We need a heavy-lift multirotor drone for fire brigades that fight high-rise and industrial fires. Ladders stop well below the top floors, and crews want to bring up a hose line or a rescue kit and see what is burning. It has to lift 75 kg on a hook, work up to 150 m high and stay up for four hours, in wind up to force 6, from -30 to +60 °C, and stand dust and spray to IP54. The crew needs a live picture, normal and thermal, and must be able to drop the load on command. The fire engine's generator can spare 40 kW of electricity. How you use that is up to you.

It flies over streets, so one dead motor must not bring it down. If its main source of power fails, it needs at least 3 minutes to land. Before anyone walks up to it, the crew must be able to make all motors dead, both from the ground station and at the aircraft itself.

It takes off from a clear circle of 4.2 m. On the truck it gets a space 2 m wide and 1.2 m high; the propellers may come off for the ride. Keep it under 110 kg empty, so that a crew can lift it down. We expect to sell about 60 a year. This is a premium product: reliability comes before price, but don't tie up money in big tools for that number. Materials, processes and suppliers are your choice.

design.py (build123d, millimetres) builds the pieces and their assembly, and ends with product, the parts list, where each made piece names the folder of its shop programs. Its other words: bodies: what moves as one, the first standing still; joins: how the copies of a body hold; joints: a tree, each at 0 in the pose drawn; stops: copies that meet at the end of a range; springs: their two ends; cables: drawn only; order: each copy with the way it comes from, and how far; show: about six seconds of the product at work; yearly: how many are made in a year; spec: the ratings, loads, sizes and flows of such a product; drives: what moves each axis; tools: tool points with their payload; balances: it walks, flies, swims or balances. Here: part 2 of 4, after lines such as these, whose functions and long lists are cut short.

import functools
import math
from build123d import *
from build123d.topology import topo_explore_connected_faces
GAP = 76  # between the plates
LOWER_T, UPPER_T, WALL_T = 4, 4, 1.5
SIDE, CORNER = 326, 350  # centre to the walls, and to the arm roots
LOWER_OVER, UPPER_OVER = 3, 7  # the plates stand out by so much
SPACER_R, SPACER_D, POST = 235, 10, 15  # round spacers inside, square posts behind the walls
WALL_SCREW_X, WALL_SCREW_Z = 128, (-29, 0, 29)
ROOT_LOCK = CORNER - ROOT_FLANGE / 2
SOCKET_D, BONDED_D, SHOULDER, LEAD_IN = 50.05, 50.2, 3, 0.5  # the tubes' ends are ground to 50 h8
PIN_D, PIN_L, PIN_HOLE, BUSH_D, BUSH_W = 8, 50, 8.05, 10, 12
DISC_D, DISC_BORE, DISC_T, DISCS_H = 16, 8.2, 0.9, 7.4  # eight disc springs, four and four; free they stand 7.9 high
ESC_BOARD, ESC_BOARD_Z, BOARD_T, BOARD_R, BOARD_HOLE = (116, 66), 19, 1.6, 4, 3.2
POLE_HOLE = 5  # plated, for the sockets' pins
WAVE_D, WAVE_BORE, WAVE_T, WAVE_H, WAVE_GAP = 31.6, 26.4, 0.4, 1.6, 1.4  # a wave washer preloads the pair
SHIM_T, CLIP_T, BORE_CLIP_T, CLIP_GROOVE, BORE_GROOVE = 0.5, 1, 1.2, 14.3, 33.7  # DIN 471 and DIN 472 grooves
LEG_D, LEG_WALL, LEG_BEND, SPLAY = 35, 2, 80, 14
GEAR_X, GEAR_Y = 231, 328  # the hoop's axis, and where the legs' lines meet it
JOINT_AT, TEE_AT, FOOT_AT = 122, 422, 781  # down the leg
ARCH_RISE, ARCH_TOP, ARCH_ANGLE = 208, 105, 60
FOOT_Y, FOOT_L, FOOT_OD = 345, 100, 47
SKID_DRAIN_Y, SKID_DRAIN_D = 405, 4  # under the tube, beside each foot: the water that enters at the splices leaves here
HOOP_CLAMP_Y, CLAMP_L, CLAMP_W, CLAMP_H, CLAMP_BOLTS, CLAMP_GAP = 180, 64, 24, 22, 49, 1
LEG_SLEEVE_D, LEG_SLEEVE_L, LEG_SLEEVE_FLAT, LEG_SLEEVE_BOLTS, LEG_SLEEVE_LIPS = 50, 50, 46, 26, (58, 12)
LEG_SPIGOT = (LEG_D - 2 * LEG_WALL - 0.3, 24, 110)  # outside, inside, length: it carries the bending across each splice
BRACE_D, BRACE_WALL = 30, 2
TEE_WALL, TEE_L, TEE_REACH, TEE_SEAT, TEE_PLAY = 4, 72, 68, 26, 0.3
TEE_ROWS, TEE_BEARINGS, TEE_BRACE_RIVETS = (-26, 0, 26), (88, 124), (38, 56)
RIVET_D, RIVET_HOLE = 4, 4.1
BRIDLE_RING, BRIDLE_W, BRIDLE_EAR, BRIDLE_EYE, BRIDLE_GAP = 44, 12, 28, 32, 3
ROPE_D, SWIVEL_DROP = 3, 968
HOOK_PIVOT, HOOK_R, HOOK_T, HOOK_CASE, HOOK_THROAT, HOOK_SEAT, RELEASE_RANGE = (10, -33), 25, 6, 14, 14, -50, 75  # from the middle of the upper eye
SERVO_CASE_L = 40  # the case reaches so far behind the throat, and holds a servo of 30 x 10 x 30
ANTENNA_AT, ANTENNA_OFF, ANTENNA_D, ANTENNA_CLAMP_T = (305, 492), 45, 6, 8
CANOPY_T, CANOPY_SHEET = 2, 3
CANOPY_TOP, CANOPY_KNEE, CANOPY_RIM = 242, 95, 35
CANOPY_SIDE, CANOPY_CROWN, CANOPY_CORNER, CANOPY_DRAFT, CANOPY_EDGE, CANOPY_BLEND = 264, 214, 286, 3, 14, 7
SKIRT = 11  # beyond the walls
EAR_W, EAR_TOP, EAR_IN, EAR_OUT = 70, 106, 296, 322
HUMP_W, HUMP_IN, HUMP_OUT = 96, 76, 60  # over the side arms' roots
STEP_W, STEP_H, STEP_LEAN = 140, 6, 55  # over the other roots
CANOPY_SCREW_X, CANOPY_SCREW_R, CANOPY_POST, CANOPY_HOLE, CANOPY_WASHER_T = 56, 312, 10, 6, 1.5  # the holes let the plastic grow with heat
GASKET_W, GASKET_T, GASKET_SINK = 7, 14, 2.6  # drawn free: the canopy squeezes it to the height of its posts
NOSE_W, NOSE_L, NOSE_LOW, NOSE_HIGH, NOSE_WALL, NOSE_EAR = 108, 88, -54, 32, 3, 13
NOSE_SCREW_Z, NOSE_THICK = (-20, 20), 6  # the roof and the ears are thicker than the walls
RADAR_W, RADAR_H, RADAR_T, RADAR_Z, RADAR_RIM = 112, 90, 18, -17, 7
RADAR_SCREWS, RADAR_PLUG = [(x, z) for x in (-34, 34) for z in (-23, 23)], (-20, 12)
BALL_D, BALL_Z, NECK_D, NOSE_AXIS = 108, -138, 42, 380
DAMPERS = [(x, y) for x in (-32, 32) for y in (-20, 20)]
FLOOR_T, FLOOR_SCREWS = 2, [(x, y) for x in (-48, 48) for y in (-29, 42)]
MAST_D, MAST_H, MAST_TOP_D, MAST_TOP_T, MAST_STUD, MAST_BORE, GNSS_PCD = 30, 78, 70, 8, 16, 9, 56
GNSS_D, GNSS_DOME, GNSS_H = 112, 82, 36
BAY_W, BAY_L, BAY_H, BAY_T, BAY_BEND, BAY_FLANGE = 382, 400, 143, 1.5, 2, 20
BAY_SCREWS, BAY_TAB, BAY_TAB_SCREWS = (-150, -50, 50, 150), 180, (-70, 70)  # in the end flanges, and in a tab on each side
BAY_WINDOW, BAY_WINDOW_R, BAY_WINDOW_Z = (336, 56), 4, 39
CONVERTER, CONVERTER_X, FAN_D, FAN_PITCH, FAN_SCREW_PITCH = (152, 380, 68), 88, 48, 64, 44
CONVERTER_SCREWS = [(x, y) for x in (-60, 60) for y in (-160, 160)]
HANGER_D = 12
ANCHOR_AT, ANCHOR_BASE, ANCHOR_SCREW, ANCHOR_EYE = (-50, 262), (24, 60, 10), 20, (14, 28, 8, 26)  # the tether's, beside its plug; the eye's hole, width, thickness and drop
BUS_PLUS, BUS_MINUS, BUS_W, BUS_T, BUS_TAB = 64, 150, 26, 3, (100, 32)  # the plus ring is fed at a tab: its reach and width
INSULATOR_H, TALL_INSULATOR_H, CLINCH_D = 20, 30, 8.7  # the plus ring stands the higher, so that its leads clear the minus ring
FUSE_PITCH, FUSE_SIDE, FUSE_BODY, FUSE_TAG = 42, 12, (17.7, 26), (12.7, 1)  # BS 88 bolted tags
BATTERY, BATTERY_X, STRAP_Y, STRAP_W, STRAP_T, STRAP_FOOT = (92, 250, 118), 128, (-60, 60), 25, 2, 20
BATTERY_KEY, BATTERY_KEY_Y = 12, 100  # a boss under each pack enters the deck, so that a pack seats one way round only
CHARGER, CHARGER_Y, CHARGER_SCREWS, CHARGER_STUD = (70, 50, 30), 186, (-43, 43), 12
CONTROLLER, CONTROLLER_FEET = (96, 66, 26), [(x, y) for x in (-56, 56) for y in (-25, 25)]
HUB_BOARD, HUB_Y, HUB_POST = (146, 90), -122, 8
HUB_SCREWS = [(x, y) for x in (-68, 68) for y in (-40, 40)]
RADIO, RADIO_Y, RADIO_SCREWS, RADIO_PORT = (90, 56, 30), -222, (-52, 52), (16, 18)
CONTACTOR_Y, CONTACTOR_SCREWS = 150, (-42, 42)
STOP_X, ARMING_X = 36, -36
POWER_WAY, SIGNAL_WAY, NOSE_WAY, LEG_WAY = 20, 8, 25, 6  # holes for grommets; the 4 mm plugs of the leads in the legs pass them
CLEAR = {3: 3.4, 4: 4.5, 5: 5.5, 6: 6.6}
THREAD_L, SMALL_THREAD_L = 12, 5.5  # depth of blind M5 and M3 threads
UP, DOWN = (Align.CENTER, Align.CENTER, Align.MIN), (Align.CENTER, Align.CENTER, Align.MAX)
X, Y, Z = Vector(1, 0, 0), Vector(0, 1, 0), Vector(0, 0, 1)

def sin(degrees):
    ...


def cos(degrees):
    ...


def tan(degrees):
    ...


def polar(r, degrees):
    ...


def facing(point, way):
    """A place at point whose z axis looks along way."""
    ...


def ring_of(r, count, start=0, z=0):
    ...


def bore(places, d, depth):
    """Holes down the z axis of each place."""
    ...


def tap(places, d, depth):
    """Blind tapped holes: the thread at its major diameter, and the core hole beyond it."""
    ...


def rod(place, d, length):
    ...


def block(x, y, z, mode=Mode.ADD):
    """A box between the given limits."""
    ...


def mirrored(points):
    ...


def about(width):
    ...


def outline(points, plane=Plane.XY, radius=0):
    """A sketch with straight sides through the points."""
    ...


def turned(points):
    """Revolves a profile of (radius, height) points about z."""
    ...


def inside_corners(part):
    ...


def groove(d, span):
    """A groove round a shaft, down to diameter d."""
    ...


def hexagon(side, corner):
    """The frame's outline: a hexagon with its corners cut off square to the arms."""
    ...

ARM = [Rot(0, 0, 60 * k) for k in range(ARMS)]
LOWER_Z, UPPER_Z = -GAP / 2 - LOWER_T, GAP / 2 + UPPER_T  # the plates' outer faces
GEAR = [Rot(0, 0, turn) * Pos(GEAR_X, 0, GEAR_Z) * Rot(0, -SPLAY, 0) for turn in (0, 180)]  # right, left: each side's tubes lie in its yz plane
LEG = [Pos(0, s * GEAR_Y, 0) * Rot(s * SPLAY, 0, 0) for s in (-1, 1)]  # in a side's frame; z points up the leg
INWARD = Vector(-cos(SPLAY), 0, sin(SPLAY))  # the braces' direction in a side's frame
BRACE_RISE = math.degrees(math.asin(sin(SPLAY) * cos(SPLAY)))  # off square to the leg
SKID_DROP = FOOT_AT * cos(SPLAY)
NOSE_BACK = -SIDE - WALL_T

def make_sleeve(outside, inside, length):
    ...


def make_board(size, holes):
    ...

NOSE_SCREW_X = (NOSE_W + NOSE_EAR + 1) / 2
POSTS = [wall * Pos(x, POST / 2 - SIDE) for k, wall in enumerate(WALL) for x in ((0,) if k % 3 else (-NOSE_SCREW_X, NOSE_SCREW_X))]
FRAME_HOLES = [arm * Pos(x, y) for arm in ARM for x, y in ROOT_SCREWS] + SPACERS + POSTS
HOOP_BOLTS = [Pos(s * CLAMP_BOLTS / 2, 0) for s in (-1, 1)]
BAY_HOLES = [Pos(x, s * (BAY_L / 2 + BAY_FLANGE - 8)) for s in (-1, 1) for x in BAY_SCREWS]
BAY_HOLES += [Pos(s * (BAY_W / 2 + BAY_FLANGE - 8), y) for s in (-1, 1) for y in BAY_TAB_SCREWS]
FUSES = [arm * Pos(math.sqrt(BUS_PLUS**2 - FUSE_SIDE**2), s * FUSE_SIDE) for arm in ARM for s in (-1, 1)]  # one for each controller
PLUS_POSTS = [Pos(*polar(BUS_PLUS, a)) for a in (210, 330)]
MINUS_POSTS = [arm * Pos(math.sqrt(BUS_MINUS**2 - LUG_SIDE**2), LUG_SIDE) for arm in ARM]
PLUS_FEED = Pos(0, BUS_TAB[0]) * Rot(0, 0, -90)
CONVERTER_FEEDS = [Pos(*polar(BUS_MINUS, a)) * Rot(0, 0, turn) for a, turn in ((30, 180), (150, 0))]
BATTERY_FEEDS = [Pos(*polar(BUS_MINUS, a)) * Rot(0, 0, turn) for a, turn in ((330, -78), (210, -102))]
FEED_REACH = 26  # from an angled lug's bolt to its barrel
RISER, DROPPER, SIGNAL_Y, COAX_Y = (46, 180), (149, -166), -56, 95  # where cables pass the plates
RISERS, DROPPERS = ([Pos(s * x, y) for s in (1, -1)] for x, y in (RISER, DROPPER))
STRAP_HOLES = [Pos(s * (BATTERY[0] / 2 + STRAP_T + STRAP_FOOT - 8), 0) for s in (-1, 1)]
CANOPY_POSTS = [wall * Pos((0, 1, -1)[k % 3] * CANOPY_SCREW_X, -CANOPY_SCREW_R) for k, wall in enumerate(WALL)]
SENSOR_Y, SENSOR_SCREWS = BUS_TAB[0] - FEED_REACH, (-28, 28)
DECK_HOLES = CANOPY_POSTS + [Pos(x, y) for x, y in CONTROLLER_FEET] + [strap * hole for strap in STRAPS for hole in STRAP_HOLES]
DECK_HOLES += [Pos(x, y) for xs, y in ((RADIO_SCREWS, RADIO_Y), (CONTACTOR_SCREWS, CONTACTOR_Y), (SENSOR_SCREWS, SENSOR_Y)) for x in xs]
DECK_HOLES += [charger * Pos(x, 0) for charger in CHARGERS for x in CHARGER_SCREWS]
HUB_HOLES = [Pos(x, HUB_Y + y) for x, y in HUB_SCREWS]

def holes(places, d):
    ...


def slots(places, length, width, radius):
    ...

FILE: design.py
def make_upper_plate():
    with BuildPart() as plate:
        with BuildSketch():
            add(outline(hexagon(SIDE + UPPER_OVER, CORNER + UPPER_OVER), radius=6))
            holes(FRAME_HOLES, CLEAR[5])
            holes([arm * Pos(ROOT_LOCK, 0) for arm in ARM], 6.6)  # a key reaches the arms' lock screws here
            holes([Pos(s * BATTERY_X, BATTERY_KEY_Y) for s in (-1, 1)], BATTERY_KEY + 1)
            holes(DECK_HOLES, 4)
            holes(HUB_HOLES, 3)
            holes([Pos(0, SENSOR_Y)], 32)  # cable ways and windows
            holes(RISERS + DROPPERS, POWER_WAY)
            slots([Pos(0, SIGNAL_Y)], 96, 26, 10)
            slots([Pos(s * BATTERY_X, 0) for s in (-1, 1)], 74, 160, 15)
            slots([Pos(s * 232, 0) for s in (-1, 1)], 54, 130, 15)
            slots([Pos(0, 250)], 150, 56, 15)
            slots([Pos(s * 92, -212) for s in (-1, 1)], 40, 34, 12)
        extrude(amount=UPPER_T)
    return plate.part


def make_spacer():
    with BuildPart() as spacer:
        Cylinder(SPACER_D / 2, GAP)
        chamfer(spacer.edges().filter_by(GeomType.CIRCLE), LEAD_IN)
        tap([facing((0, 0, s * GAP / 2), s * Z) for s in (-1, 1)], 5, THREAD_L)
    return spacer.part


POST_HOLES = [facing((0, -POST / 2, z), -Y) for z in NOSE_SCREW_Z]


def make_wall_post():  # backs a wall against a push; the front pair carries the nose
    with BuildPart() as post:
        Box(POST, POST, GAP)
        tap([facing((0, 0, s * GAP / 2), s * Z) for s in (-1, 1)], 5, THREAD_L)
        bore(POST_HOLES, 4, POST)
    return post.part


WALL_FACE = Pos(0, -SIDE, 0) * Rot(90, 0, 0)  # x across, y up, z outward
NOSE_HOLES = [Pos(s * NOSE_SCREW_X, z) for s in (-1, 1) for z in NOSE_SCREW_Z]
NOSE_CABLES, NOSE_LEADS = (-24, 6), ring_of(6, 4, 180)


def make_wall(*openings):
    with BuildPart() as wall:
        with BuildSketch():
            RectangleRounded(2 * WALL_SCREW_X + 13, GAP - 0.6, 1.5)
            holes([Pos(s * WALL_SCREW_X, z) for s in (-1, 1) for z in WALL_SCREW_Z], CLEAR[3])
            for places, d in openings:
                holes(places, d)
        extrude(amount=WALL_T)
    return wall.part


def make_side_wall():
    return make_wall()


def make_front_wall():
    return make_wall((NOSE_HOLES, CLEAR[4]), ([Pos(*NOSE_CABLES)], NOSE_WAY))  # the nose's screws and a cable way


def make_rear_wall():
    return make_wall(([Pos(STOP_X, 0), Pos(ARMING_X, 0)], 16.2))  # two 16 mm panel switches


def make_busbar(radius, posts, nuts, tab=None):
    with BuildPart() as bar:
        with BuildSketch():
            Circle((2 * radius + BUS_W) / 2)
            if tab:
                SlotCenterPoint((0, (radius + tab[0]) / 2), (0, tab[0]), tab[1])
            Circle((2 * radius - BUS_W) / 2, mode=Mode.SUBTRACT)
            holes(posts, CLEAR[6])
            holes(nuts, CLINCH_D)
        extrude(amount=BUS_T)
    return bar.part


def make_plus_busbar():
    return make_busbar(BUS_PLUS, PLUS_POSTS + [PLUS_FEED], FUSES, BUS_TAB)


def make_minus_busbar():
    return make_busbar(BUS_MINUS, MINUS_POSTS, CONVERTER_FEEDS + BATTERY_FEEDS)


def bent(points, thickness, radius, plane):
    """The section of a bent sheet whose middle runs through the points."""
    with BuildSketch(plane) as section:
        with BuildLine() as line:
            FilletPolyline(*points, radius=radius + thickness / 2)
        add(Face(line.wire().offset_2d(thickness / 2, kind=Kind.INTERSECTION, side=Side.LEFT)))
        add(Face(line.wire().offset_2d(thickness / 2, kind=Kind.INTERSECTION, side=Side.RIGHT)))
    return section.sketch


BATTERY_GROOVE, STRAP_PLAY = 2, 0.3  # the straps lie in grooves of the pack's case
STRAP_SIDE, STRAP_TOP = BATTERY[0] / 2 + STRAP_T / 2 + STRAP_PLAY, BATTERY[2] - BATTERY_GROOVE + STRAP_T / 2
STRAP_PATH = mirrored([(BATTERY[0] / 2 + STRAP_T + STRAP_FOOT, STRAP_T / 2), (STRAP_SIDE, STRAP_T / 2), (STRAP_SIDE, STRAP_TOP)])


def make_battery_strap():
    with BuildPart() as strap:
        extrude(bent(STRAP_PATH, STRAP_T, STRAP_T, Plane.XZ), amount=STRAP_W / 2, both=True)
        bore([Pos(0, 0, STRAP_T) * hole for hole in STRAP_HOLES], CLEAR[4], STRAP_T)
    return strap.part


def make_hub_board():
    return make_board(HUB_BOARD, HUB_SCREWS)


# ---------------------------------------------------------------- canopy

def faceted(faces, grow, radius):
    """The convex body behind the given (point, normal) faces, each moved outward by grow, with its edges rounded."""
    with BuildPart() as body:
        Box(1000, 1000, 600, align=UP)
        for point, normal in faces:
            split(bisect_by=Plane(origin=Vector(point) + normal * grow, z_dir=normal), keep=Keep.BOTTOM)
        if radius:
            fillet([e for e in body.edges() if e.bounding_box().max.Z > 1], radius + grow)
    return body.part


def slope(r, z, bearing, lean):
    """A face through radius r at height z that looks toward the bearing and leans back from upright."""
    return (*polar(r, bearing), z), Vector(*polar(cos(lean), bearing), sin(lean))


@functools.cache
def canopy_body(grow):
    """The inside of the canopy (the forming tool), or with grow its outside. It reaches down to z = 0."""
    sides, corners, t = range(30, 360, 60), range(0, 360, 60), CANOPY_T
    deck = UPPER_Z + CANOPY_POST
    lean = math.degrees(math.atan((CANOPY_SIDE - CANOPY_CROWN) / (CANOPY_TOP - CANOPY_KNEE)))
    roof = faceted([slope(CANOPY_SIDE - t, CANOPY_KNEE, a, lean) for a in sides] + [slope(0, CANOPY_TOP - t, 0, 90)], grow, CANOPY_EDGE - t)
    drum = faceted([slope(r - t, CANOPY_KNEE, a, CANOPY_DRAFT) for r, bearings in ((CANOPY_SIDE, sides), (CANOPY_CORNER, corners)) for a in bearings], grow, 0)
    brim = faceted([slope(r + SKIRT, CANOPY_RIM, a, CANOPY_DRAFT) for r, bearings in ((SIDE, sides), (CORNER, corners)) for a in bearings] + [slope(0, deck, 0, 90)], grow, 4)
    ear_lean = math.degrees(math.atan((EAR_OUT - EAR_IN) / (EAR_TOP - deck)))
    hump_lean = 90 - math.degrees(math.atan((HUMP_IN - HUMP_OUT) / (CORNER - CANOPY_CORNER)))

    def bulge(a, width, *faces):
        return faceted([slope(width / 2, deck, a + s, 5) for s in (90, -90)] + [slope(-CANOPY_CROWN, 0, a + 180, 0), *faces], grow, 4)

    ears = [bulge(a, EAR_W, slope(0, EAR_TOP - t, a, 90), slope(EAR_OUT, deck, a, ear_lean)) for a in (30, 150, 210, 330)]
    humps = [bulge(a, HUMP_W, slope(CORNER - 2, deck, a, 8), slope(CORNER, HUMP_OUT, a, hump_lean)) for a in (0, 180)]
    steps = [faceted([slope(r, deck, a + s, STEP_LEAN) for r, s in ((STEP_W / 2, 90), (STEP_W / 2, -90), (SIDE - 6, 30), (SIDE - 6, -30), (CORNER - 6, 0))]
                     + [slope(-CANOPY_CROWN, 0, a + 180, 0), slope(0, deck + STEP_H, a, 90), slope(0, deck - 4, a, -90)], grow, 0) for a in (60, 120, 240, 300)]
    with BuildPart() as body:
        add(roof)
        add(drum, mode=Mode.INTERSECT)
        add([brim, *ears, *humps, *steps])
        fillet(inside_corners(body.part), CANOPY_BLEND - grow)
    return body.part


def make_canopy():
    with BuildPart() as canopy:
        add(canopy_body(CANOPY_T))
        split(bisect_by=Plane.XY.offset(CANOPY_RIM))
        add(canopy_body(0), mode=Mode.SUBTRACT)
        bore([Pos(0, 0, UPPER_Z + CANOPY_POST + 5) * p for p in CANOPY_POSTS], CANOPY_HOLE, 10)
    return canopy.part


def make_canopy_gasket():
    with BuildPart() as gasket:
        with BuildSketch():
            add(outline(hexagon(SIDE + 5, CORNER + 5), radius=8))
            add(outline(hexagon(SIDE + 5 - GASKET_W, CORNER + 5 - GASKET_W), radius=4), mode=Mode.SUBTRACT)
        extrude(amount=GASKET_T)
    return gasket.part


# ---------------------------------------------------------------- nose and bay

NOSE_FRONT = NOSE_BACK - NOSE_L
GNSS_HOLES = ring_of(GNSS_PCD / 2, 3, 90)


def make_nose():
    with BuildPart() as nose:
        block(about(NOSE_W), (NOSE_FRONT, NOSE_BACK), (NOSE_LOW, NOSE_HIGH))
        fillet(nose.edges().filter_by(Axis.Y).group_by(Axis.Z)[-1], 5)
        block(about(NOSE_W + 2 * NOSE_EAR), (NOSE_BACK - NOSE_THICK, NOSE_BACK), (NOSE_SCREW_Z[0] - 10, NOSE_SCREW_Z[1] + 6))
        block(about(NOSE_W - 2 * NOSE_WALL), (NOSE_FRONT + NOSE_WALL, NOSE_BACK), (NOSE_LOW, NOSE_HIGH - NOSE_THICK), Mode.SUBTRACT)
        block(about(NOSE_W), (NOSE_BACK - 2.5, NOSE_BACK), (NOSE_LOW, -GAP / 2 + 1), Mode.SUBTRACT)  # clears the lower plate
        with Locations(*(Pos(x, y - NOSE_AXIS, NOSE_LOW) for x, y in FLOOR_SCREWS)):
            Cylinder(4.5, 16, align=UP)
        bore([facing((x, y - NOSE_AXIS, NOSE_LOW), -Z) for x, y in FLOOR_SCREWS], 3.1, 12)
        bore([Pos(0, -NOSE_AXIS, NOSE_HIGH)], MAST_STUD + 0.5, NOSE_THICK)
        bore([WALL_FACE * Pos(0, 0, WALL_T + NOSE_THICK) * p for p in NOSE_HOLES], CLEAR[4], NOSE_THICK)
        bore([facing((x, NOSE_FRONT, RADAR_Z + z), -Y) for x, z in RADAR_SCREWS], CLEAR[4], NOSE_WALL)
        bore([facing((RADAR_PLUG[0], NOSE_FRONT, RADAR_Z + RADAR_PLUG[1]), -Y)], 14, NOSE_WALL)
    return nose.part


def make_nose_floor():
    with BuildPart() as floor:
        with BuildSketch():
            with Locations((0, NOSE_AXIS + (NOSE_FRONT + NOSE_BACK - 2.5) / 2)):
                RectangleRounded(NOSE_W, NOSE_L - 2.5, 2)
            with Locations((0, 40)):  # the camera's neck slides in from behind
                SlotCenterToCenter(80, NECK_D + 4, rotation=90, mode=Mode.SUBTRACT)
            holes([Pos(x, y) for x, y in DAMPERS + FLOOR_SCREWS], CLEAR[4])
        extrude(amount=FLOOR_T)
    return floor.part


MAST_NECK, MAST_RELIEF = MAST_H - MAST_TOP_T, (MAST_STUD - 2, (-2, 0))
MAST_SIDE = [(MAST_STUD / 2 - 0.8, -MAST_STUD), (MAST_STUD / 2, 0.8 - MAST_STUD), (MAST_STUD / 2, 0), (MAST_D / 2, 0), (MAST_D / 2, MAST_NECK - 3), (MAST_D / 2 + 3, MAST_NECK),
             (MAST_TOP_D / 2, MAST_NECK), (MAST_TOP_D / 2, MAST_H)]


def make_mast():
    with BuildPart() as mast:
        turned([(MAST_BORE / 2, -MAST_STUD), *MAST_SIDE, (MAST_BORE / 2, MAST_H)])
        groove(*MAST_RELIEF)
        bore([Pos(0, 0, MAST_H) * p for p in GNSS_HOLES], CLEAR[3], MAST_TOP_T)
    return mast.part


BAY_RELIEF = BAY_BEND + 2 * BAY_T  # the walls stop so far short of the corners
TETHER_Z, TETHER_HOLE, EARTH_X = 102, 24.5, 72
BAY_FLOOR_HOLES = [([Pos(s * CONVERTER_X + u, v) for s in (-1, 1) for u, v in CONVERTER_SCREWS], CLEAR[5]), ([Pos()], CLEAR[6])]


def make_bay():
    x, y, low, high = (BAY_W - BAY_T) / 2, (BAY_L - BAY_T) / 2, BAY_T / 2, BAY_H - BAY_T / 2
    with BuildPart() as bay:
        extrude(bent(mirrored([(x, BAY_H - BAY_RELIEF), (x, low)]), BAY_T, BAY_BEND, Plane.XZ), amount=BAY_L / 2 - BAY_RELIEF, both=True)
        extrude(bent(mirrored([(BAY_W / 2 + BAY_FLANGE, high), (x, high), (x, low)]), BAY_T, BAY_BEND, Plane.XZ), amount=BAY_TAB / 2, both=True)  # braces it fore and aft
        extrude(bent([(-BAY_L / 2 - BAY_FLANGE, high), (-y, high), (-y, low), (y, low), (y, high), (BAY_L / 2 + BAY_FLANGE, high)], BAY_T, BAY_BEND, Plane.YZ), amount=BAY_W / 2 - BAY_RELIEF, both=True)
        with BuildSketch(Plane.XZ):  # the converters breathe in at the front and out at the back
            with Locations((0, BAY_WINDOW_Z)):
                RectangleRounded(*BAY_WINDOW, BAY_WINDOW_R)
        extrude(amount=BAY_L, both=True, mode=Mode.SUBTRACT)
        bore([Pos(0, 0, BAY_H) * p for p in BAY_HOLES], CLEAR[4], BAY_T)
        for places, d in BAY_FLOOR_HOLES:
            bore([Pos(0, 0, BAY_T) * p for p in places], d, BAY_T)
        for at, d in ((0, TETHER_HOLE), (EARTH_X, CLEAR[5])):
            bore([facing((at, BAY_L / 2, TETHER_Z), Y)], d, BAY_T)
    return bay.part


HANGER_L, HANGER_THREAD = BAY_H - BAY_T, 14


def make_hanger():  # ties the middle of the bay's floor to the lower plate
    with BuildPart() as hanger:
        Cylinder(HANGER_D / 2, HANGER_L)
        chamfer(hanger.edges().filter_by(GeomType.CIRCLE), LEAD_IN)
        tap([facing((0, 0, s * HANGER_L / 2), s * Z) for s in (-1, 1)], 6, HANGER_THREAD)
    return hanger.part


def make_tether_anchor():  # its eye takes the karabiner of the tether's grip
    wide, long, thick = ANCHOR_BASE
    hole, width, eye_t, drop = ANCHOR_EYE
    with BuildPart() as anchor:
        block(about(wide), about(long), (-thick, 0))
        with BuildSketch(Plane.YZ):
            with Locations((0, -drop)):
                Circle(width / 2)
                Rectangle(width, drop - thick / 2, align=(Align.CENTER, Align.MIN))
                Circle(hole / 2, mode=Mode.SUBTRACT)
        extrude(amount=eye_t / 2, both=True)
        bore([Pos(0, s * ANCHOR_SCREW) for s in (-1, 1)], 6, thick)
    return anchor.part


# ---------------------------------------------------------------- landing gear

def tee_place(leg):
    """A tee's frame within a side: z up the leg, x toward the brace."""
    up = Plane(leg).z_dir
    return Plane(origin=(leg * Pos(0, 0, -TEE_AT)).position, x_dir=INWARD - up * INWARD.dot(up), z_dir=up).location


TEES = [tee_place(leg) for leg in LEG]
BRACE_AXIS = Rot(0, 90 - BRACE_RISE, 0)  # in a tee's frame; z runs along the brace
TEE_D, TEE_SOCKET_D = LEG_D + 2 * TEE_WALL, BRACE_D + 2 * TEE_WALL
LEG_RIVETS = [facing((*polar(TEE_D / 2, s * a), z), (*polar(1, s * a), 0)) for z in TEE_ROWS for a in TEE_BEARINGS for s in (-1, 1)]
BRACE_RIVETS = [BRACE_AXIS * facing((0, s * TEE_SOCKET_D / 2, at), s * Y) for at in TEE_BRACE_RIVETS for s in (-1, 1)]
BRACE_L = 2 * (GEAR_X + TEE_AT * cos(SPLAY) * sin(SPLAY) - TEE_SEAT - 0.5)
SLEEVE_BOLTS = [facing((0, LEG_SLEEVE_FLAT / 2, s * LEG_SLEEVE_BOLTS / 2), Y) for s in (1, -1)]
COAX_AT = ANTENNA_AT[0] - 50  # the antennas' leads go into the legs here


def down_leg(length):
    return GEAR_Y + length * sin(SPLAY), -length * cos(SPLAY)


HOOP_PATH = mirrored([down_leg(JOINT_AT - 0.5), down_leg(0)])
SKID_PATH = mirrored([down_leg(JOINT_AT + 0.5), down_leg(FOOT_AT), (ARCH_TOP + ARCH_RISE / tan(ARCH_ANGLE), -SKID_DROP), (ARCH_TOP, ARCH_RISE - SKID_DROP)])
HOOP_HOLES = [(leg * Pos(0, 0, -JOINT_AT) * SLEEVE_BOLTS[0], CLEAR[5], LEG_SLEEVE_FLAT) for leg in LEG]
HOOP_WAYS = [Rot(0, SPLAY, 0) * Pos(0, s * COAX_Y, LEG_D / 2 + 1) for s in (-1, 1)]
HOOP_HOLES += [(way, LEG_WAY, 5) for way in HOOP_WAYS]
SKID_HOLES = [(leg * Pos(0, 0, -JOINT_AT) * SLEEVE_BOLTS[1], CLEAR[5], LEG_SLEEVE_FLAT) for leg in LEG]
SKID_HOLES += [(tee * rivet, RIVET_HOLE, TEE_WALL + 4) for tee in TEES for rivet in LEG_RIVETS]
SKID_WAYS = [leg * facing((LEG_D / 2 + 1, 0, -COAX_AT), X) for leg in LEG]
ARCH_WAY = Pos(0, -24, ARCH_RISE - SKID_DROP + LEG_D / 2)  # for the plug of the hook's lead
SKID_HOLES += [(way, LEG_WAY, 5) for way in (*SKID_WAYS, ARCH_WAY)]
SKID_HOLES += [(Pos(0, s * SKID_DRAIN_Y, -SKID_DROP) * Rot(0, 180 + SPLAY, 0) * Pos(0, 0, LEG_D / 2 + 1), SKID_DRAIN_D, 5) for s in (-1, 1)]


def make_leg_tube(points, drilled):
    with BuildPart() as tube:
        with BuildLine(Plane.YZ) as path:
            FilletPolyline(*points, radius=LEG_BEND)
        with BuildSketch(Plane(origin=path.wire() @ 0, z_dir=path.wire() % 0)):
            Circle(LEG_D / 2)
            Circle(LEG_D / 2 - LEG_WALL, mode=Mode.SUBTRACT)
        sweep(path=path.wire())
        for place, d, depth in drilled:
            bore([place], d, depth)
    return tube.part


def make_hoop():
    return make_leg_tube(HOOP_PATH, HOOP_HOLES)


def make_skid():
    return make_leg_tube(SKID_PATH, SKID_HOLES)


def make_hoop_clamp(hole):
    with BuildPart() as clamp:
        with BuildSketch(Plane.XZ):
            with Locations((0, (CLAMP_H + CLAMP_GAP / 2) / 2)):
                RectangleRounded(CLAMP_L, CLAMP_H - CLAMP_GAP / 2, 2)
            Circle(LEG_D / 2, mode=Mode.SUBTRACT)
        extrude(amount=CLAMP_W / 2, both=True)
        bore([Pos(0, 0, CLAMP_H) * bolt for bolt in HOOP_BOLTS], hole, CLAMP_H)
    return clamp.part


def make_hoop_saddle():
    return make_hoop_clamp(6)


def make_hoop_cap():
    return make_hoop_clamp(CLEAR[6])


def sleeve_section():
    with BuildSketch() as section:
        Circle(LEG_SLEEVE_D / 2)
        RectangleRounded(*LEG_SLEEVE_LIPS, 2)
        fillet(section.vertices().filter_by(lambda v: abs(math.hypot(v.X, v.Y) - LEG_SLEEVE_D / 2) < 0.01 and abs(v.Y) > 1), 2)
        with Locations((0, CLAMP_GAP / 2)):
            Rectangle(2 * LEG_SLEEVE_D, (LEG_SLEEVE_FLAT - CLAMP_GAP) / 2, align=(Align.CENTER, Align.MIN), mode=Mode.INTERSECT)
        Circle(LEG_D / 2, mode=Mode.SUBTRACT)
    return section.sketch


def make_leg_sleeve():
    with BuildPart() as sleeve:
        extrude(sleeve_section(), amount=LEG_SLEEVE_L / 2, both=True)
        bore(SLEEVE_BOLTS, CLEAR[5], LEG_SLEEVE_FLAT / 2)
    return sleeve.part


def make_leg_spigot():
    outside, inside, length = LEG_SPIGOT
    with BuildPart() as spigot:
        Cylinder(outside / 2, length)
        chamfer(spigot.edges().filter_by(GeomType.CIRCLE), 2 * LEAD_IN)
        Cylinder(inside / 2, length, mode=Mode.SUBTRACT)
        bore(SLEEVE_BOLTS, CLEAR[5], LEG_SLEEVE_FLAT)
    return spigot.part


def tee_outside():
    with BuildPart() as tee:
        Cylinder(TEE_D / 2, TEE_L)
        rod(BRACE_AXIS, TEE_SOCKET_D, TEE_REACH)
        extrude(outline([(LEG_D / 2, 2 - TEE_L / 2), (44, -7), (38, 27), (LEG_D / 2, TEE_L / 2 - 1)], Plane.XZ), amount=3, both=True)  # gusset
        with Locations(BRACE_AXIS * Pos(TEE_SOCKET_D / 2 + 2, 0, TEE_REACH - 12)):  # tie-off lug
            Box(12, 6, 22)
        fillet(inside_corners(tee.part), 0.6)
    return tee.part


def make_tee():
    with BuildPart() as tee:
        add(tee_outside())
        bore([Pos(0, 0, TEE_L / 2)], LEG_D + TEE_PLAY, TEE_L)
        bore([BRACE_AXIS * Pos(0, 0, TEE_REACH)], BRACE_D + TEE_PLAY, TEE_REACH - TEE_SEAT)
        bore(LEG_RIVETS + BRACE_RIVETS, RIVET_HOLE, TEE_WALL + 1)
    return tee.part


def make_brace():
    """Carbon tube, bought cut to length and drilled."""
    with BuildPart() as brace:
        add(make_sleeve(BRACE_D, BRACE_D - 2 * BRACE_WALL, BRACE_L))
        ends = [at - TEE_SEAT - 0.5 for at in TEE_BRACE_RIVETS]
        bore([facing((0, BRACE_D, z), Y) for at in ends for z in (at, BRACE_L - at)], RIVET_HOLE, 2 * BRACE_D)
    return brace.part


def make_foot():
    return make_sleeve(FOOT_OD, LEG_D, FOOT_L)


ANTENNA_PINCH = facing((-27, 7, ANTENNA_CLAMP_T / 2), Y)


def make_antenna_clamp():
    with BuildPart() as clamp:
        with BuildSketch() as flat:
            Circle(LEG_D / 2 + 4)
            with Locations(((ANTENNA_OFF + 7 - 33) / 2, 0)):
                RectangleRounded(ANTENNA_OFF + 7 + 33, 14, 2)
            fillet(flat.vertices().filter_by(lambda v: abs(math.hypot(v.X, v.Y) - LEG_D / 2 - 4) < 0.01 and abs(v.Y) > 1), 2)
            Circle(LEG_D / 2 + 0.05, mode=Mode.SUBTRACT)
            Rectangle(40, 3, align=(Align.MAX, Align.CENTER), mode=Mode.SUBTRACT)
            holes([Pos(ANTENNA_OFF, 0)], ANTENNA_D + 0.1)
        extrude(amount=ANTENNA_CLAMP_T)
        bore([ANTENNA_PINCH], CLEAR[3], 7)
        bore([ANTENNA_PINCH], 3, 14)
    return clamp.part


BRIDLE_EAR_TOP = BRIDLE_GAP / 2 + 8
BRIDLE_BOLTS = [Pos(x, 0) for x in (-BRIDLE_EAR, BRIDLE_EYE)]
ARCH = (GEAR[0] * Pos(0, 0, ARCH_RISE - SKID_DROP)).position
BRIDLE_DIP = math.degrees(math.atan((SWIVEL_DROP + ARCH.Z) / ARCH.X))
BRIDLE_CLAMPS = [Rot(0, 0, turn) * Pos(ARCH) * Rot(0, 180 - BRIDLE_DIP, 0) for turn in (0, 180)]  # x looks along the rope
EYE_R, EYE_WIRE = 5.5, 5
ROPE_BEND = (EYE_WIRE + ROPE_D) / 2
SWIVEL_Z = -SWIVEL_DROP + ROPE_BEND / cos(BRIDLE_DIP) - EYE_R  # the middle of its upper eye
HOVER = HOOK_R - HOOK_PIVOT[1] - SWIVEL_Z  # the arms' plane above the floor


def make_bridle_clamp(hole):
    with BuildPart() as clamp:
        with BuildSketch(Plane.XZ) as side:
            Circle(BRIDLE_RING / 2)
            with Locations(((BRIDLE_EYE + 1 - BRIDLE_EAR) / 2, 0)):
                RectangleRounded(BRIDLE_EYE + BRIDLE_EAR + 13, 2 * BRIDLE_EAR_TOP, 1.5)
            fillet(side.vertices().filter_by(lambda v: abs(math.hypot(v.X, v.Y) - BRIDLE_RING / 2) < 0.01 and abs(v.Y) > 1), 2)
            Circle(LEG_D / 2, mode=Mode.SUBTRACT)
            with Locations((0, BRIDLE_GAP / 2)):
                Rectangle(100, 50, align=(Align.CENTER, Align.MAX), mode=Mode.SUBTRACT)
        extrude(amount=BRIDLE_W / 2, both=True)
        bore([Pos(0, 0, BRIDLE_EAR_TOP) * bolt for bolt in BRIDLE_BOLTS], hole, BRIDLE_EAR_TOP)
    return clamp.part


def make_bridle_saddle():
    return make_bridle_clamp(5)


def make_bridle_cap():
    return make_bridle_clamp(CLEAR[5])


def make_bridle():
    ends = [(clamp * Pos(BRIDLE_EYE + 20, 0)).position for clamp in BRIDLE_CLAMPS]
    with BuildPart() as bridle:
        with BuildLine(Plane.XZ) as path:
            FilletPolyline((ends[0].X, ends[0].Z), (0, -SWIVEL_DROP), (ends[1].X, ends[1].Z), radius=ROPE_BEND)
        with BuildSketch(Plane(origin=path.wire() @ 0, z_dir=path.wire() % 0)):
            Circle(ROPE_D / 2)
        sweep(path=path.wire())
        for clamp in BRIDLE_CLAMPS:
            with BuildSketch(Plane(clamp * Pos(BRIDLE_EYE, 0))):
                Circle(6)
                Rectangle(12, 5, align=(Align.MIN, Align.CENTER))
                Circle(2.65, mode=Mode.SUBTRACT)
            extrude(amount=BRIDLE_GAP / 2, both=True)
            rod(clamp * facing((BRIDLE_EYE + 9, 0, 0), X), 7, 36)
    return bridle.part


# ---------------------------------------------------------------- standard parts

def make_screw(d, length, button=False):
    """ISO 4762 socket cap screw, or ISO 7380 button head screw."""
    head, high, key = (1.9 * d, 0.55 * d, {3: 2, 4: 2.5, 5: 3}[d]) if button else ({3: 5.5, 4: 7, 5: 8.5, 6: 10}[d], d, {3: 2.5, 4: 3, 5: 4, 6: 5}[d])
    lead = min(0.12 * d, 0.6)
    crown = [(head / 2, 0.15 * high), (0.455 * head, 0.4 * high), (0.39 * d, high)] if button else [(head / 2, 0.9 * high), (head / 2 - 0.08 * d, high)]
    with BuildPart() as screw:
        turned([(0, -length), (d / 2 - lead, -length), (d / 2, lead - length), (d / 2, 0), (head / 2, 0), *crown, (0, high)])
        with BuildSketch(Plane.XY.offset(high)):
            RegularPolygon(key / 2, 6, major_radius=False)
        extrude(amount=-0.55 * high, mode=Mode.SUBTRACT)
    return screw.part


def make_set_screw(d, length):
    with BuildPart() as screw:
        turned([(0, -length), (d / 2 - 0.6, -length), (d / 2, 0.6 - length), (d / 2, 0), (0, 0)])
        with BuildSketch():
            RegularPolygon(d / 4, 6, major_radius=False)
        extrude(amount=-d, mode=Mode.SUBTRACT)
    return screw.part


def make_tapping_screw(d, length):
    with BuildPart() as screw:
        turned([(0, -length), (0.1 * d, -length), (d / 2, 0.8 * d - length), (d / 2, 0), (0.95 * d, 0), (0.95 * d, 0.48 * d), (0.63 * d, 0.83 * d), (0, 0.83 * d)])
    return screw.part


def make_nut(d, flats, high, collar=0):
    with BuildPart() as nut:
        with BuildSketch():
            RegularPolygon(flats / 2, 6, major_radius=False)
        extrude(amount=high)
        if collar:
            Cylinder(0.44 * flats, high + collar, align=UP)
        bore([Pos(0, 0, high + collar)], d, high + collar)
    return nut.part


def make_lock_nut(d):
    return make_nut(d, *{4: (7, 3.2, 1.8), 5: (8, 4.7, 1.5), 6: (10, 5.2, 1.8)}[d])


def make_standoff(d, flats, length, stud):
    with BuildPart() as standoff:
        with BuildSketch():
            RegularPolygon(flats / 2, 6, major_radius=False)
        extrude(amount=length)
        Cylinder(d / 2, stud, align=DOWN)
        bore([Pos(0, 0, length)], d, length - 2)
    return standoff.part


def make_coiled_pin(d, length):
    with BuildPart() as pin:
        turned([(0.3 * d, 0), (0.46 * d, 0), (d / 2, 1), (d / 2, length - 1), (0.46 * d, length), (0.3 * d, length)])
    return pin.part


def make_o_ring(inside, cord):
    with BuildPart() as ring:
        Torus((inside + cord) / 2, cord / 2)
    return ring.part


def make_plug(d, length):
    with BuildPart() as plug:
        turned([(0, -length), (0.4 * d, -length), (d / 2, 1 - length), (d / 2, 0), (d, 0), (d - 0.5, 1), (0, 1)])
    return plug.part


def make_rivet():
    grip = TEE_WALL + LEG_WALL
    with BuildPart() as rivet:
        turned([(1.2, 1.7), (2.7, 1.4), (4.2, 0.6), (4.2, 0), (RIVET_D / 2, 0), (RIVET_D / 2, -grip), (2.9, -grip - 1.6), (2.2, -grip - 4), (0, -grip - 4), (0, 0.5), (1.2, 0.5)])
    return rivet.part

def make_bore_circlip():
    with BuildPart() as clip:
        with BuildSketch():
            Circle(BORE_GROOVE / 2)
            with Locations((0, -0.6)):
                Circle(BORE_GROOVE / 2 - 2.6, mode=Mode.SUBTRACT)
            with Locations((0, 3.4 - BORE_GROOVE / 2)):
                Rectangle(15, 3)
            Rectangle(6.6, BORE_GROOVE, align=(Align.CENTER, Align.MAX), mode=Mode.SUBTRACT)
            holes([Pos(s * 5.4, 3.4 - BORE_GROOVE / 2) for s in (-1, 1)], 2)
        extrude(amount=BORE_CLIP_T)
    return clip.part


def make_shaft_circlip():
    with BuildPart() as clip:
        with BuildSketch():
            with Locations((0, 0.4)):
                Circle(CLIP_GROOVE / 2 + 1.8)
            with Locations((0, -7.8)):
                Rectangle(10, 4)
            Circle(CLIP_GROOVE / 2, mode=Mode.SUBTRACT)
            Rectangle(3.3, CLIP_GROOVE, align=(Align.CENTER, Align.MAX), mode=Mode.SUBTRACT)
            holes([Pos(s * 3.4, -8.3) for s in (-1, 1)], 1.7)
        extrude(amount=CLIP_T)
    return clip.part


def make_wave_washer():
    rise = (WAVE_H - WAVE_T) / 2
    rims = [Edge.make_spline([(*polar(d / 2, a), rise + rise * cos(3 * a)) for a in range(0, 360, 10)], periodic=True) for d in (WAVE_BORE, WAVE_D)]
    with BuildPart() as washer:
        extrude(Face.make_surface_from_curves(*rims), amount=WAVE_T, dir=Z)
    return washer.part


def make_disc_springs():
    """Two packs of four nested discs, nose to nose, as they are squeezed."""
    pack, inner, outer = 4 * DISC_T, DISC_BORE / 2, DISC_D / 2
    with BuildPart() as discs:
        turned([(outer, 0), (outer, pack), (inner + 0.5, DISCS_H / 2), (outer, DISCS_H - pack), (outer, DISCS_H), (inner, DISCS_H / 2 + pack), (inner, DISCS_H / 2 - pack)])
    return discs.part


def make_clinch_nut():
    with BuildPart() as nut:
        turned([(3, -0.9), (CLINCH_D / 2, -0.9), (CLINCH_D / 2, 0), (5.5, 0), (5.5, 4), (3, 4)])
    return nut.part


def make_shoulder_screw():
    r = PIN_D / 2 - 0.01
    with BuildPart() as screw:
        turned([(0, -11), (2.4, -11), (3, -10.4), (3, -2.6), (2.3, -2.6), (2.3, 0), (r, 0), (r, PIN_L), (6.5, PIN_L), (6.5, PIN_L + 5), (6, PIN_L + 5.5), (0, PIN_L + 5.5)])
        with BuildSketch(Plane.XY.offset(PIN_L + 5.5)):
            RegularPolygon(2, 6, major_radius=False)
        extrude(amount=-3.3, mode=Mode.SUBTRACT)
    return screw.part


DAMPER_D, DAMPER_H = 14, 10  # soft gel: camera and flight controller each swing at 17 to 18 Hz, half the rotors' 35 Hz


def make_damper():
    with BuildPart() as damper:
        turned([(0, -10), (2, -10), (2, 0), (DAMPER_D / 2, 0), (DAMPER_D / 2, DAMPER_H), (2, DAMPER_H), (2, DAMPER_H + 10), (0, DAMPER_H + 10)])
    return damper.part


def make_grommet(hole, wall, lead, ways=(Pos(),)):
    """A membrane grommet, pierced for its leads. The wall that it sits in stands on z = 0."""
    lip, rim = 1.5, hole / 2 + min(1.5, hole / 10)
    with BuildPart() as grommet:
        turned([(0, -lip), (hole / 2 - 0.5, -lip), (rim, -0.3), (rim, 0), (hole / 2, 0), (hole / 2, wall), (rim, wall), (rim, wall + lip - 0.5), (rim - 0.5, wall + lip), (0, wall + lip)])
        bore([way * Pos(0, 0, wall + lip) for way in ways], lead, wall + 2 * lip)
    return grommet.part


INSERT_L = 0.45  # of an insulator's height


def make_insulator(high):
    with BuildPart() as insulator:
        with BuildSketch():
            RegularPolygon(9.5, 6, major_radius=False)
        extrude(amount=high)
        bore([Pos(0, 0, high), facing((0, 0, 0), -Z)], 6, INSERT_L * high)
    return insulator.part


def make_fuse():
    (d, length), (wide, thick) = FUSE_BODY, FUSE_TAG
    with BuildPart() as fuse:
        with BuildSketch():
            with Locations((3.5, 0), (FUSE_PITCH - 3.5, 0)):
                RectangleRounded(21, wide, 1)
            holes([Pos(), Pos(FUSE_PITCH, 0)], CLEAR[6])
        extrude(amount=thick)
        rod(facing(((FUSE_PITCH - length) / 2, 0, d / 2 + 0.2), X), d, length)
    return fuse.part


LUG_PALM, MAIN_PALM, LUG_BARREL, LUG_END, LUG_HIGH = 3, 4, 13, 34, 24
FEEDER_BARREL, FEEDER_END = 9, 28


def make_lug(wide, palm, hole, barrel, end=0):
    """Tinned copper tube lug: straight, with its barrel's mouth at end, or without end angled upright."""
    mouth, length = (facing((end, 0, barrel / 2), X), 0.6 * end) if end else (Pos(FEED_REACH, 0, LUG_HIGH), LUG_HIGH)
    with BuildPart() as lug:
        with BuildSketch():
            Circle(wide / 2)
            Rectangle(end / 2 or FEED_REACH, 0.9 * barrel, align=(Align.MIN, Align.CENTER))
            Circle(hole / 2, mode=Mode.SUBTRACT)
        extrude(amount=palm)
        rod(mouth * Pos(0, 0, -length), barrel - 0.2, length)
        bore([mouth], 0.75 * barrel, 3)
    return lug.part


EARTH_HOLE = 5.3  # hole in the palm
EARTH_B = 8.5  # palm width
EARTH_T = 1.7  # palm thickness
EARTH_L = 20  # length overall
EARTH_TUBE = 4.8  # tube diameter
EARTH_INNER = 3.1  # tube bore
EARTH_BARREL = 7  # tube length for the crimp


def make_earth_lug():
    end = EARTH_L - EARTH_B / 2
    with BuildPart() as lug:
        with BuildSketch():
            Circle(EARTH_B / 2)
            with Locations((EARTH_B / 4, 0)):
                Rectangle(EARTH_B / 2 + 0.2, EARTH_B)
            Circle(EARTH_HOLE / 2, mode=Mode.SUBTRACT)
        extrude(amount=EARTH_T)
        with BuildSketch(Plane.YZ.offset(EARTH_B / 2)):  # the flat palm opens into the tube
            with Locations((0, EARTH_T / 2)):
                RectangleRounded(EARTH_B, EARTH_T, 0.2 * EARTH_T)
        with BuildSketch(Plane.YZ.offset(end - EARTH_BARREL)):
            with Locations((0, EARTH_TUBE / 2)):
                RectangleRounded(EARTH_TUBE, EARTH_TUBE, EARTH_TUBE / 2 - 0.02)  # as good as round
        loft()
        with BuildSketch(Plane.YZ.offset(end - EARTH_BARREL)):
            with Locations((0, EARTH_TUBE / 2)):
                Circle(EARTH_TUBE / 2)
        extrude(amount=EARTH_BARREL)
        with BuildSketch(Plane.YZ.offset(end)):
            with Locations((0, EARTH_TUBE / 2)):
                Circle(EARTH_INNER / 2)
        extrude(amount=-EARTH_BARREL, mode=Mode.SUBTRACT)
        with Locations((end - EARTH_BARREL + 1.3, 0, EARTH_TUBE)):
            Cylinder(0.8, EARTH_TUBE, mode=Mode.SUBTRACT)  # to see that the wire is home
    return lug.part


# ---------------------------------------------------------------- bought units

def make_panel_switch(head, rise, deep):
    """A switch for a 16 mm panel hole; its collar seats on z = 0."""
    with BuildPart() as switch:
        turned([(0, -deep), (7.5, -deep), (7.5, -9.5), (8, -9.5), (8, 0), (10, 0), (10, 5), (6.5, 5), (6.5, rise - 12), (head / 2, rise - 12), (head / 2, rise - 5), (head / 2 - 4, rise), (0, rise)])
    return switch.part


def make_tether_socket():
    with BuildPart() as plug:
        turned([(0, -34), (11, -34), (11, -14), (12, -14), (12, 0), (17, 0), (17, 4), (14, 4), (14, 24), (11.5, 24), (11.5, 6), (0, 6)])
    return plug.part


def cased(size, radius, ears=(), hole=CLEAR[4]):
    """A plain case standing on z = 0, with 3 mm ears for its screws."""
    with BuildPart() as case:
        with BuildSketch():
            RectangleRounded(*size[:2], radius)
        extrude(amount=size[2])
        fillet(case.edges().group_by(Axis.Z)[-1], radius / 2)
        for x, y in ears:
            with BuildSketch():
                with Locations((x / 2, y)):
                    SlotCenterToCenter(abs(x), 12)
            extrude(amount=3)
            bore([Pos(x, y, 3)], hole, 3)
    return case.part


def make_flight_controller():
    with BuildPart() as unit:
        add(cased(CONTROLLER, 6, CONTROLLER_FEET))
        with Locations((0, -CONTROLLER[1] / 2, 14)):  # sockets
            with GridLocations(14, 0, 6, 1):
                Box(10, 6, 6, mode=Mode.SUBTRACT)
    return unit.part


def make_radio():
    with BuildPart() as unit:
        add(cased(RADIO, 4, [(x, 0) for x in RADIO_SCREWS]))
        bore([Pos(0, 0, RADIO[2])], 40, 6)  # its fan
        rod(Pos(0, 0, RADIO[2] - 6), 16, 5)
        for s in (-1, 1):  # MMCX sockets
            rod(facing((s * 25, RADIO[1] / 2, 18), Y), 4, 6)
        rod(facing((RADIO[0] / 2, *RADIO_PORT), X), 10, 4)  # Ethernet
    return unit.part


CONTACTOR, CONTACTOR_STUD = (66, 66, 56), 20


def make_contactor():
    with BuildPart() as unit:
        add(cased(CONTACTOR, 12, [(x, 0) for x in CONTACTOR_SCREWS]))
        for s, wide in ((-1, 22), (1, 44)):  # load and supply terminals
            block(about(wide), (s * CONTACTOR_STUD - 9, s * CONTACTOR_STUD + 9), (CONTACTOR[2], CONTACTOR[2] + 26))
    return unit.part


def make_current_sensor():
    with BuildPart() as unit:
        add(cased((42, 38, 16), 8, [(x, 0) for x in SENSOR_SCREWS]))
        bore([Pos(0, 0, 16)], 22, 16)
    return unit.part


def make_charger():  # the deck takes its heat
    with BuildPart() as unit:
        add(cased(CHARGER, 4, [(x, 0) for x in CHARGER_SCREWS]))
        for s in (-1, 1):  # terminals: pack and bus
            rod(Pos(0, s * CHARGER_STUD, CHARGER[2]), 16, 8)
    return unit.part


def make_power_socket(size, poles):
    """Shrouded contacts in a row along y. One end of the shell is bevelled, so that the plug goes in one way only."""
    with BuildPart() as shell:
        with BuildSketch() as plan:
            Rectangle(*size[:2])
            chamfer(plan.vertices().group_by(Axis.Y)[0], 3)
        extrude(amount=size[2])
        bore([Pos(0, y, size[2]) for _, y in poles], 5, size[2] - 4)
        for _, y in poles:
            rod(facing((0, y, 0), -Z), POLE_HOLE - 0.2, BOARD_T + 1)
    return shell.part


def make_hook_socket():
    with BuildPart() as plug:
        turned([(0, -4), (LEG_WAY / 2, -4), (LEG_WAY / 2, 0), (6.5, 0), (6.5, 9), (4, 12), (0, 12)])
    return plug.part


BATTERY_PLUG_Z, BATTERY_DATA = 80, (24, 18)


def make_battery():
    with BuildPart() as pack:
        Box(*BATTERY, align=UP)
        fillet(pack.edges().filter_by(Axis.Y).group_by(Axis.Z)[-1], 5)
        for y in STRAP_Y:
            block(about(BATTERY[0]), (y - STRAP_W / 2 - 0.3, y + STRAP_W / 2 + 0.3), (BATTERY[2] - BATTERY_GROOVE, BATTERY[2]), Mode.SUBTRACT)
        for s, d in ((-1, 13), (1, 16)):  # anti-spark sockets, unlike for minus and plus
            rod(facing((0, s * BATTERY[1] / 2, BATTERY_PLUG_Z), s * Y), d, 8)
        rod(facing((BATTERY_DATA[0], BATTERY[1] / 2, BATTERY_DATA[1]), Y), 12, 4)  # cell taps and thermistor
        rod(facing((0, BATTERY_KEY_Y, 0), -Z), BATTERY_KEY, UPPER_T - 0.5)
    return pack.part


FANS = [facing((s * FAN_PITCH / 2, -CONVERTER[1] / 2, BAY_WINDOW_Z - BAY_T), -Y) for s in (-1, 1)]
FAN_SCREWS = [fan * p for fan in FANS for p in ring_of(FAN_SCREW_PITCH / math.sqrt(2), 4, 45)]
CONVERTER_STUDS = (115, -60, 165)  # input gland, minus, plus
CONVERTER_EARTH = Pos(50, 140, CONVERTER[2])  # a tapped hole in a spot of bare metal


def make_converter():
    with BuildPart() as unit:
        Box(*CONVERTER, align=UP)
        bore(FANS, FAN_D + 1, 12)
        bore(FAN_SCREWS, 3, 8)
        bore([CONVERTER_EARTH], 5, 10)
        with BuildSketch(Plane.XZ.offset(-CONVERTER[1] / 2)):  # outlet grille
            with Locations((0, BAY_WINDOW_Z - BAY_T)):
                with GridLocations(14, 0, 10, 1):
                    Rectangle(9, 46)
        extrude(amount=10, mode=Mode.SUBTRACT)
        for y in CONVERTER_STUDS:
            rod(Pos(0, y, CONVERTER[2]), 16, 8)
        bore([facing((x, y, 0), -Z) for x, y in CONVERTER_SCREWS], 5, 10)
    return unit.part


def make_converter_fan():
    with BuildPart() as fan:
        turned([(0, -12), (FAN_D / 2, -12), (FAN_D / 2, -1), (FAN_D / 2 - 1.5, -1), (FAN_D / 2 - 1.5, -10.5), (9, -10.5), (9, -2), (0, -1)])
        with Locations((0, 0, -6)):
            with PolarLocations(FAN_D / 4 + 3.5, 7):
                Box(FAN_D / 2 - 8.6, 10, 1, rotation=(35, 0, 0))
    return fan.part


def make_radar():
    with BuildPart() as radar:
        with BuildSketch(Plane.XZ):
            RectangleRounded(RADAR_W, RADAR_H, 5)
        extrude(amount=RADAR_T)
        chamfer(radar.edges().group_by(Axis.Y)[0], 1)
        with BuildSketch(Plane.XZ.offset(RADAR_T)):  # the radome lies in a frame, with a screw at each corner
            RectangleRounded(RADAR_W - 2 * RADAR_RIM, RADAR_H - 2 * RADAR_RIM, 8)
        extrude(amount=-1.5, mode=Mode.SUBTRACT)
        for s in (-1, 1):
            for t in (-1, 1):
                rod(facing((s * (RADAR_W / 2 - 5.5), -RADAR_T, t * (RADAR_H / 2 - 5.5)), -Y), 5.5, 1.5)
        rod(facing((RADAR_PLUG[0], 0, RADAR_PLUG[1]), Y), 11, 8)
        bore([facing((x, 0, z), Y) for x, z in RADAR_SCREWS], 4, 8)
    return radar.part


def make_satellite_antenna():
    with BuildPart() as antenna:
        turned([(0, 0), (MAST_TOP_D / 2 + 6, 0), (GNSS_D / 2, 8), (GNSS_D / 2, 12), (GNSS_DOME / 2, 14), (GNSS_DOME / 2 - 1, GNSS_H - 4), (GNSS_DOME / 2 - 7, GNSS_H - 1), (0, GNSS_H)])
        bore([p * Rot(180, 0, 0) for p in GNSS_HOLES], 3, 8)
    return antenna.part


ANTENNA_L, ANTENNA_BASE = ANTENNA_AT[1] - ANTENNA_AT[0] + ANTENNA_CLAMP_T + 6, (10, 16)  # its base rests on the upper clamp


def make_antenna():
    with BuildPart() as antenna:
        Cylinder(ANTENNA_D / 2, ANTENNA_L, align=UP)
        fillet(antenna.edges().group_by(Axis.Z)[0], 2)
        rod(Pos(0, 0, ANTENNA_L), *ANTENNA_BASE)
    return antenna.part


CAMERA_PLATE, CAMERA_PAN, CHEEK, CORE_D = NOSE_LOW + DAMPER_H - BALL_Z, 66, 36, 56  # from the middle of the ball


def make_camera_mount():
    with BuildPart() as mount:
        with BuildSketch(Plane.XY.offset(CAMERA_PLATE)):
            RectangleRounded(78, 54, 7)
            holes([Pos(x, y) for x, y in DAMPERS], CLEAR[4])
        extrude(amount=3)
        rod(Pos(0, 0, CAMERA_PAN), NECK_D, CAMERA_PLATE - CAMERA_PAN + 16)  # pan motor, slip ring and driver
        bore([facing((0, 0, CAMERA_PAN), -Z)], 20.1, 12)
    return mount.part


def make_camera_yoke():
    with BuildPart() as yoke:
        Sphere(BALL_D / 2)
        block(about(2 * CHEEK), about(BALL_D), (-BALL_D, 30), Mode.SUBTRACT)
        block(about(2 * CHEEK), (-BALL_D, -17), (0, BALL_D), Mode.SUBTRACT)
        rod(Pos(0, 0, 40), NECK_D - 4, CAMERA_PAN - 40.05)
        rod(Pos(0, 0, 40), 20, CAMERA_PAN + 11.9 - 40)
        with BuildSketch(Plane.XY):  # room for the ball between the cheeks
            Circle(BALL_D / 2 - 2)
            Rectangle(2 * CHEEK, BALL_D, align=(Align.CENTER, Align.MIN), mode=Mode.INTERSECT)
        revolve(axis=Axis.X, mode=Mode.SUBTRACT)
        for s in (-1, 1):  # tilt motor and bearing
            rod(facing((s * CHEEK, 0, 0), -s * X), 20, 5)
    return yoke.part


def make_camera_ball():
    with BuildPart() as ball:
        with BuildSketch(Plane.XY):
            Circle(BALL_D / 2 - 2.5)
            Rectangle(2 * CHEEK - 0.2, BALL_D, align=(Align.CENTER, Align.MIN), mode=Mode.INTERSECT)
        revolve(axis=Axis.X)
        bore([facing((s * CHEEK, 0, 0), s * X) for s in (-1, 1)], 20.1, 5.1)
        bore([facing((0, -BALL_D / 2, 0), -Y)], CORE_D - 4, BALL_D / 2)
        bore([facing((0, -36, 0), -Y)], CORE_D + 0.1, 66)
    return ball.part


def make_camera_core():
    with BuildPart() as core:
        rod(facing((0, 29.95, 0), -Y), CORE_D, 65.9)
        rod(facing((-7, -35, 3), -Y), 32, 9)  # 30 x zoom
        rod(facing((15, -35, -8), -Y), 14, 8)  # thermal imager
    return core.part


SWIVEL_NECK, HOOK_PIN, HOOK_BOSS = -17, 5, 14


def make_swivel_head():
    with BuildPart() as head:
        turned([(0, -6), (6, -6), (15, -9), (15, -13), (8, SWIVEL_NECK), (3.05, SWIVEL_NECK), (3.05, -14), (5.05, -14), (5.05, -10.9), (0, -10.9)])
        with Locations(Rot(0, 90, 0)):
            Torus(EYE_R, EYE_WIRE / 2)
    return head.part


def make_release():
    """The hook's case, which turns in the swivel head. Its servo trips a sear, so that the load itself swings the hook open, and then shuts the empty hook."""
    top, roof, nose, back = SWIVEL_NECK - 0.1, HOOK_SEAT + HOOK_THROAT, -HOOK_THROAT / 2 - 0.2, HOOK_PIVOT[0] + HOOK_BOSS / 2
    with BuildPart() as release:
        with BuildSketch(Plane.YZ):
            add(outline([(nose - SERVO_CASE_L, top), (back, top), (back, roof), (nose, roof), (nose, HOOK_SEAT - 3), (nose - SERVO_CASE_L, HOOK_SEAT - 3)], radius=2))
            with Locations(HOOK_PIVOT):
                Circle(HOOK_BOSS / 2)
        extrude(amount=HOOK_CASE / 2, both=True)
        block(about(HOOK_T + 0.2), (back - HOOK_BOSS - 0.5, back + 1), (HOOK_SEAT, HOOK_PIVOT[1] + HOOK_BOSS / 2 + 0.5), Mode.SUBTRACT)
        rod(facing((-HOOK_CASE / 2, *HOOK_PIVOT), X), HOOK_PIN, HOOK_CASE)
        turned([(0, -11), (5, -11), (5, -13.95), (3, -13.95), (3, top), (0, top)])
    return release.part


def make_release_hook():  # its throat takes a fire-service karabiner of 12 mm bar
    with BuildPart() as hook:
        with BuildSketch(Plane.YZ):
            with Locations(HOOK_PIVOT):
                Circle(HOOK_R)
                with Locations((HOOK_BOSS / 2, 0)):
                    Rectangle(HOOK_PIVOT[0] + (HOOK_BOSS + HOOK_THROAT) / 2, HOOK_R + 1, align=(Align.MAX, Align.MAX), mode=Mode.INTERSECT)
            with Locations((HOOK_THROAT / 2, HOOK_SEAT)):
                RectangleRounded(2 * HOOK_R, 2 * HOOK_R, 5, align=(Align.MAX, Align.MIN), mode=Mode.SUBTRACT)
            with Locations(HOOK_PIVOT):
                Circle(HOOK_BOSS / 2)
                Circle(HOOK_PIN / 2 + 0.05, mode=Mode.SUBTRACT)
        extrude(amount=HOOK_T / 2, both=True)
    return hook.part


# ---------------------------------------------------------------- where each copy goes, in the order of assembly

PLACES, BODIES, JOINS, JOINTS, DRIVES, STOPS, SPRINGS = {}, {"frame": []}, [], [], [], [], []
HUB = Pos(0, 0, HOVER)


def point(place, *local):
    return [round(v, 3) for v in (HUB * place * Pos(*local or (0, 0, 0))).position]


def way_of(place, local=Z):
    return [round(v, 6) for v in (place * Pos(local)).position - place.position]


def new(piece, places, body="frame"):
    """Registers copies of a piece, and gives their names."""
    known = PLACES.setdefault(piece, [])
    names = [f"{piece}-{len(known) + k + 1}" for k in range(len(places))]
    known += [HUB * place for place in places]
    BODIES.setdefault(body, []).extend(names)
    return names


def join(how, first, *others):
    JOINS.extend([first, other, how] for other in others)


def joint(name, on, place, axis=Z, kind="hinge", **words):
    JOINTS.append({"name": name, "type": kind, "on": on, "moves": name, "at": point(place), "axis": way_of(place, axis), **words})


class Steps(list):
    """Steps of assembly. Each piece comes from along one of its own axes."""

    def __init__(self, name=None, body="frame"):
        self.name, self.body = name, body

    def bring(self, copies, way, travel, **words):
        self.append({"put": copies, "from": way, "travel": travel, **words})

    def put(self, piece, *places, way=Z, travel=40, body=None, **words):
        copies, ways = new(piece, places, body or self.body), [way_of(place, way) for place in places]
        for one in sorted({tuple(w) for w in ways}):
            self.bring([copy for copy, w in zip(copies, ways) if tuple(w) == one], list(one), travel, **words)
        return copies if len(copies) > 1 else copies[0]

    def fit(self, group, place, way, travel):
        self.append({"group": group.name, "steps": list(group)})
        self.bring(["@" + group.name], way_of(place, way), travel)


FLIP = Rot(180, 0, 0)
BUSH_L, WASHER_T = 4.5, 1.6  # rubber bushes for thin leads, and the M6 and M8 washers
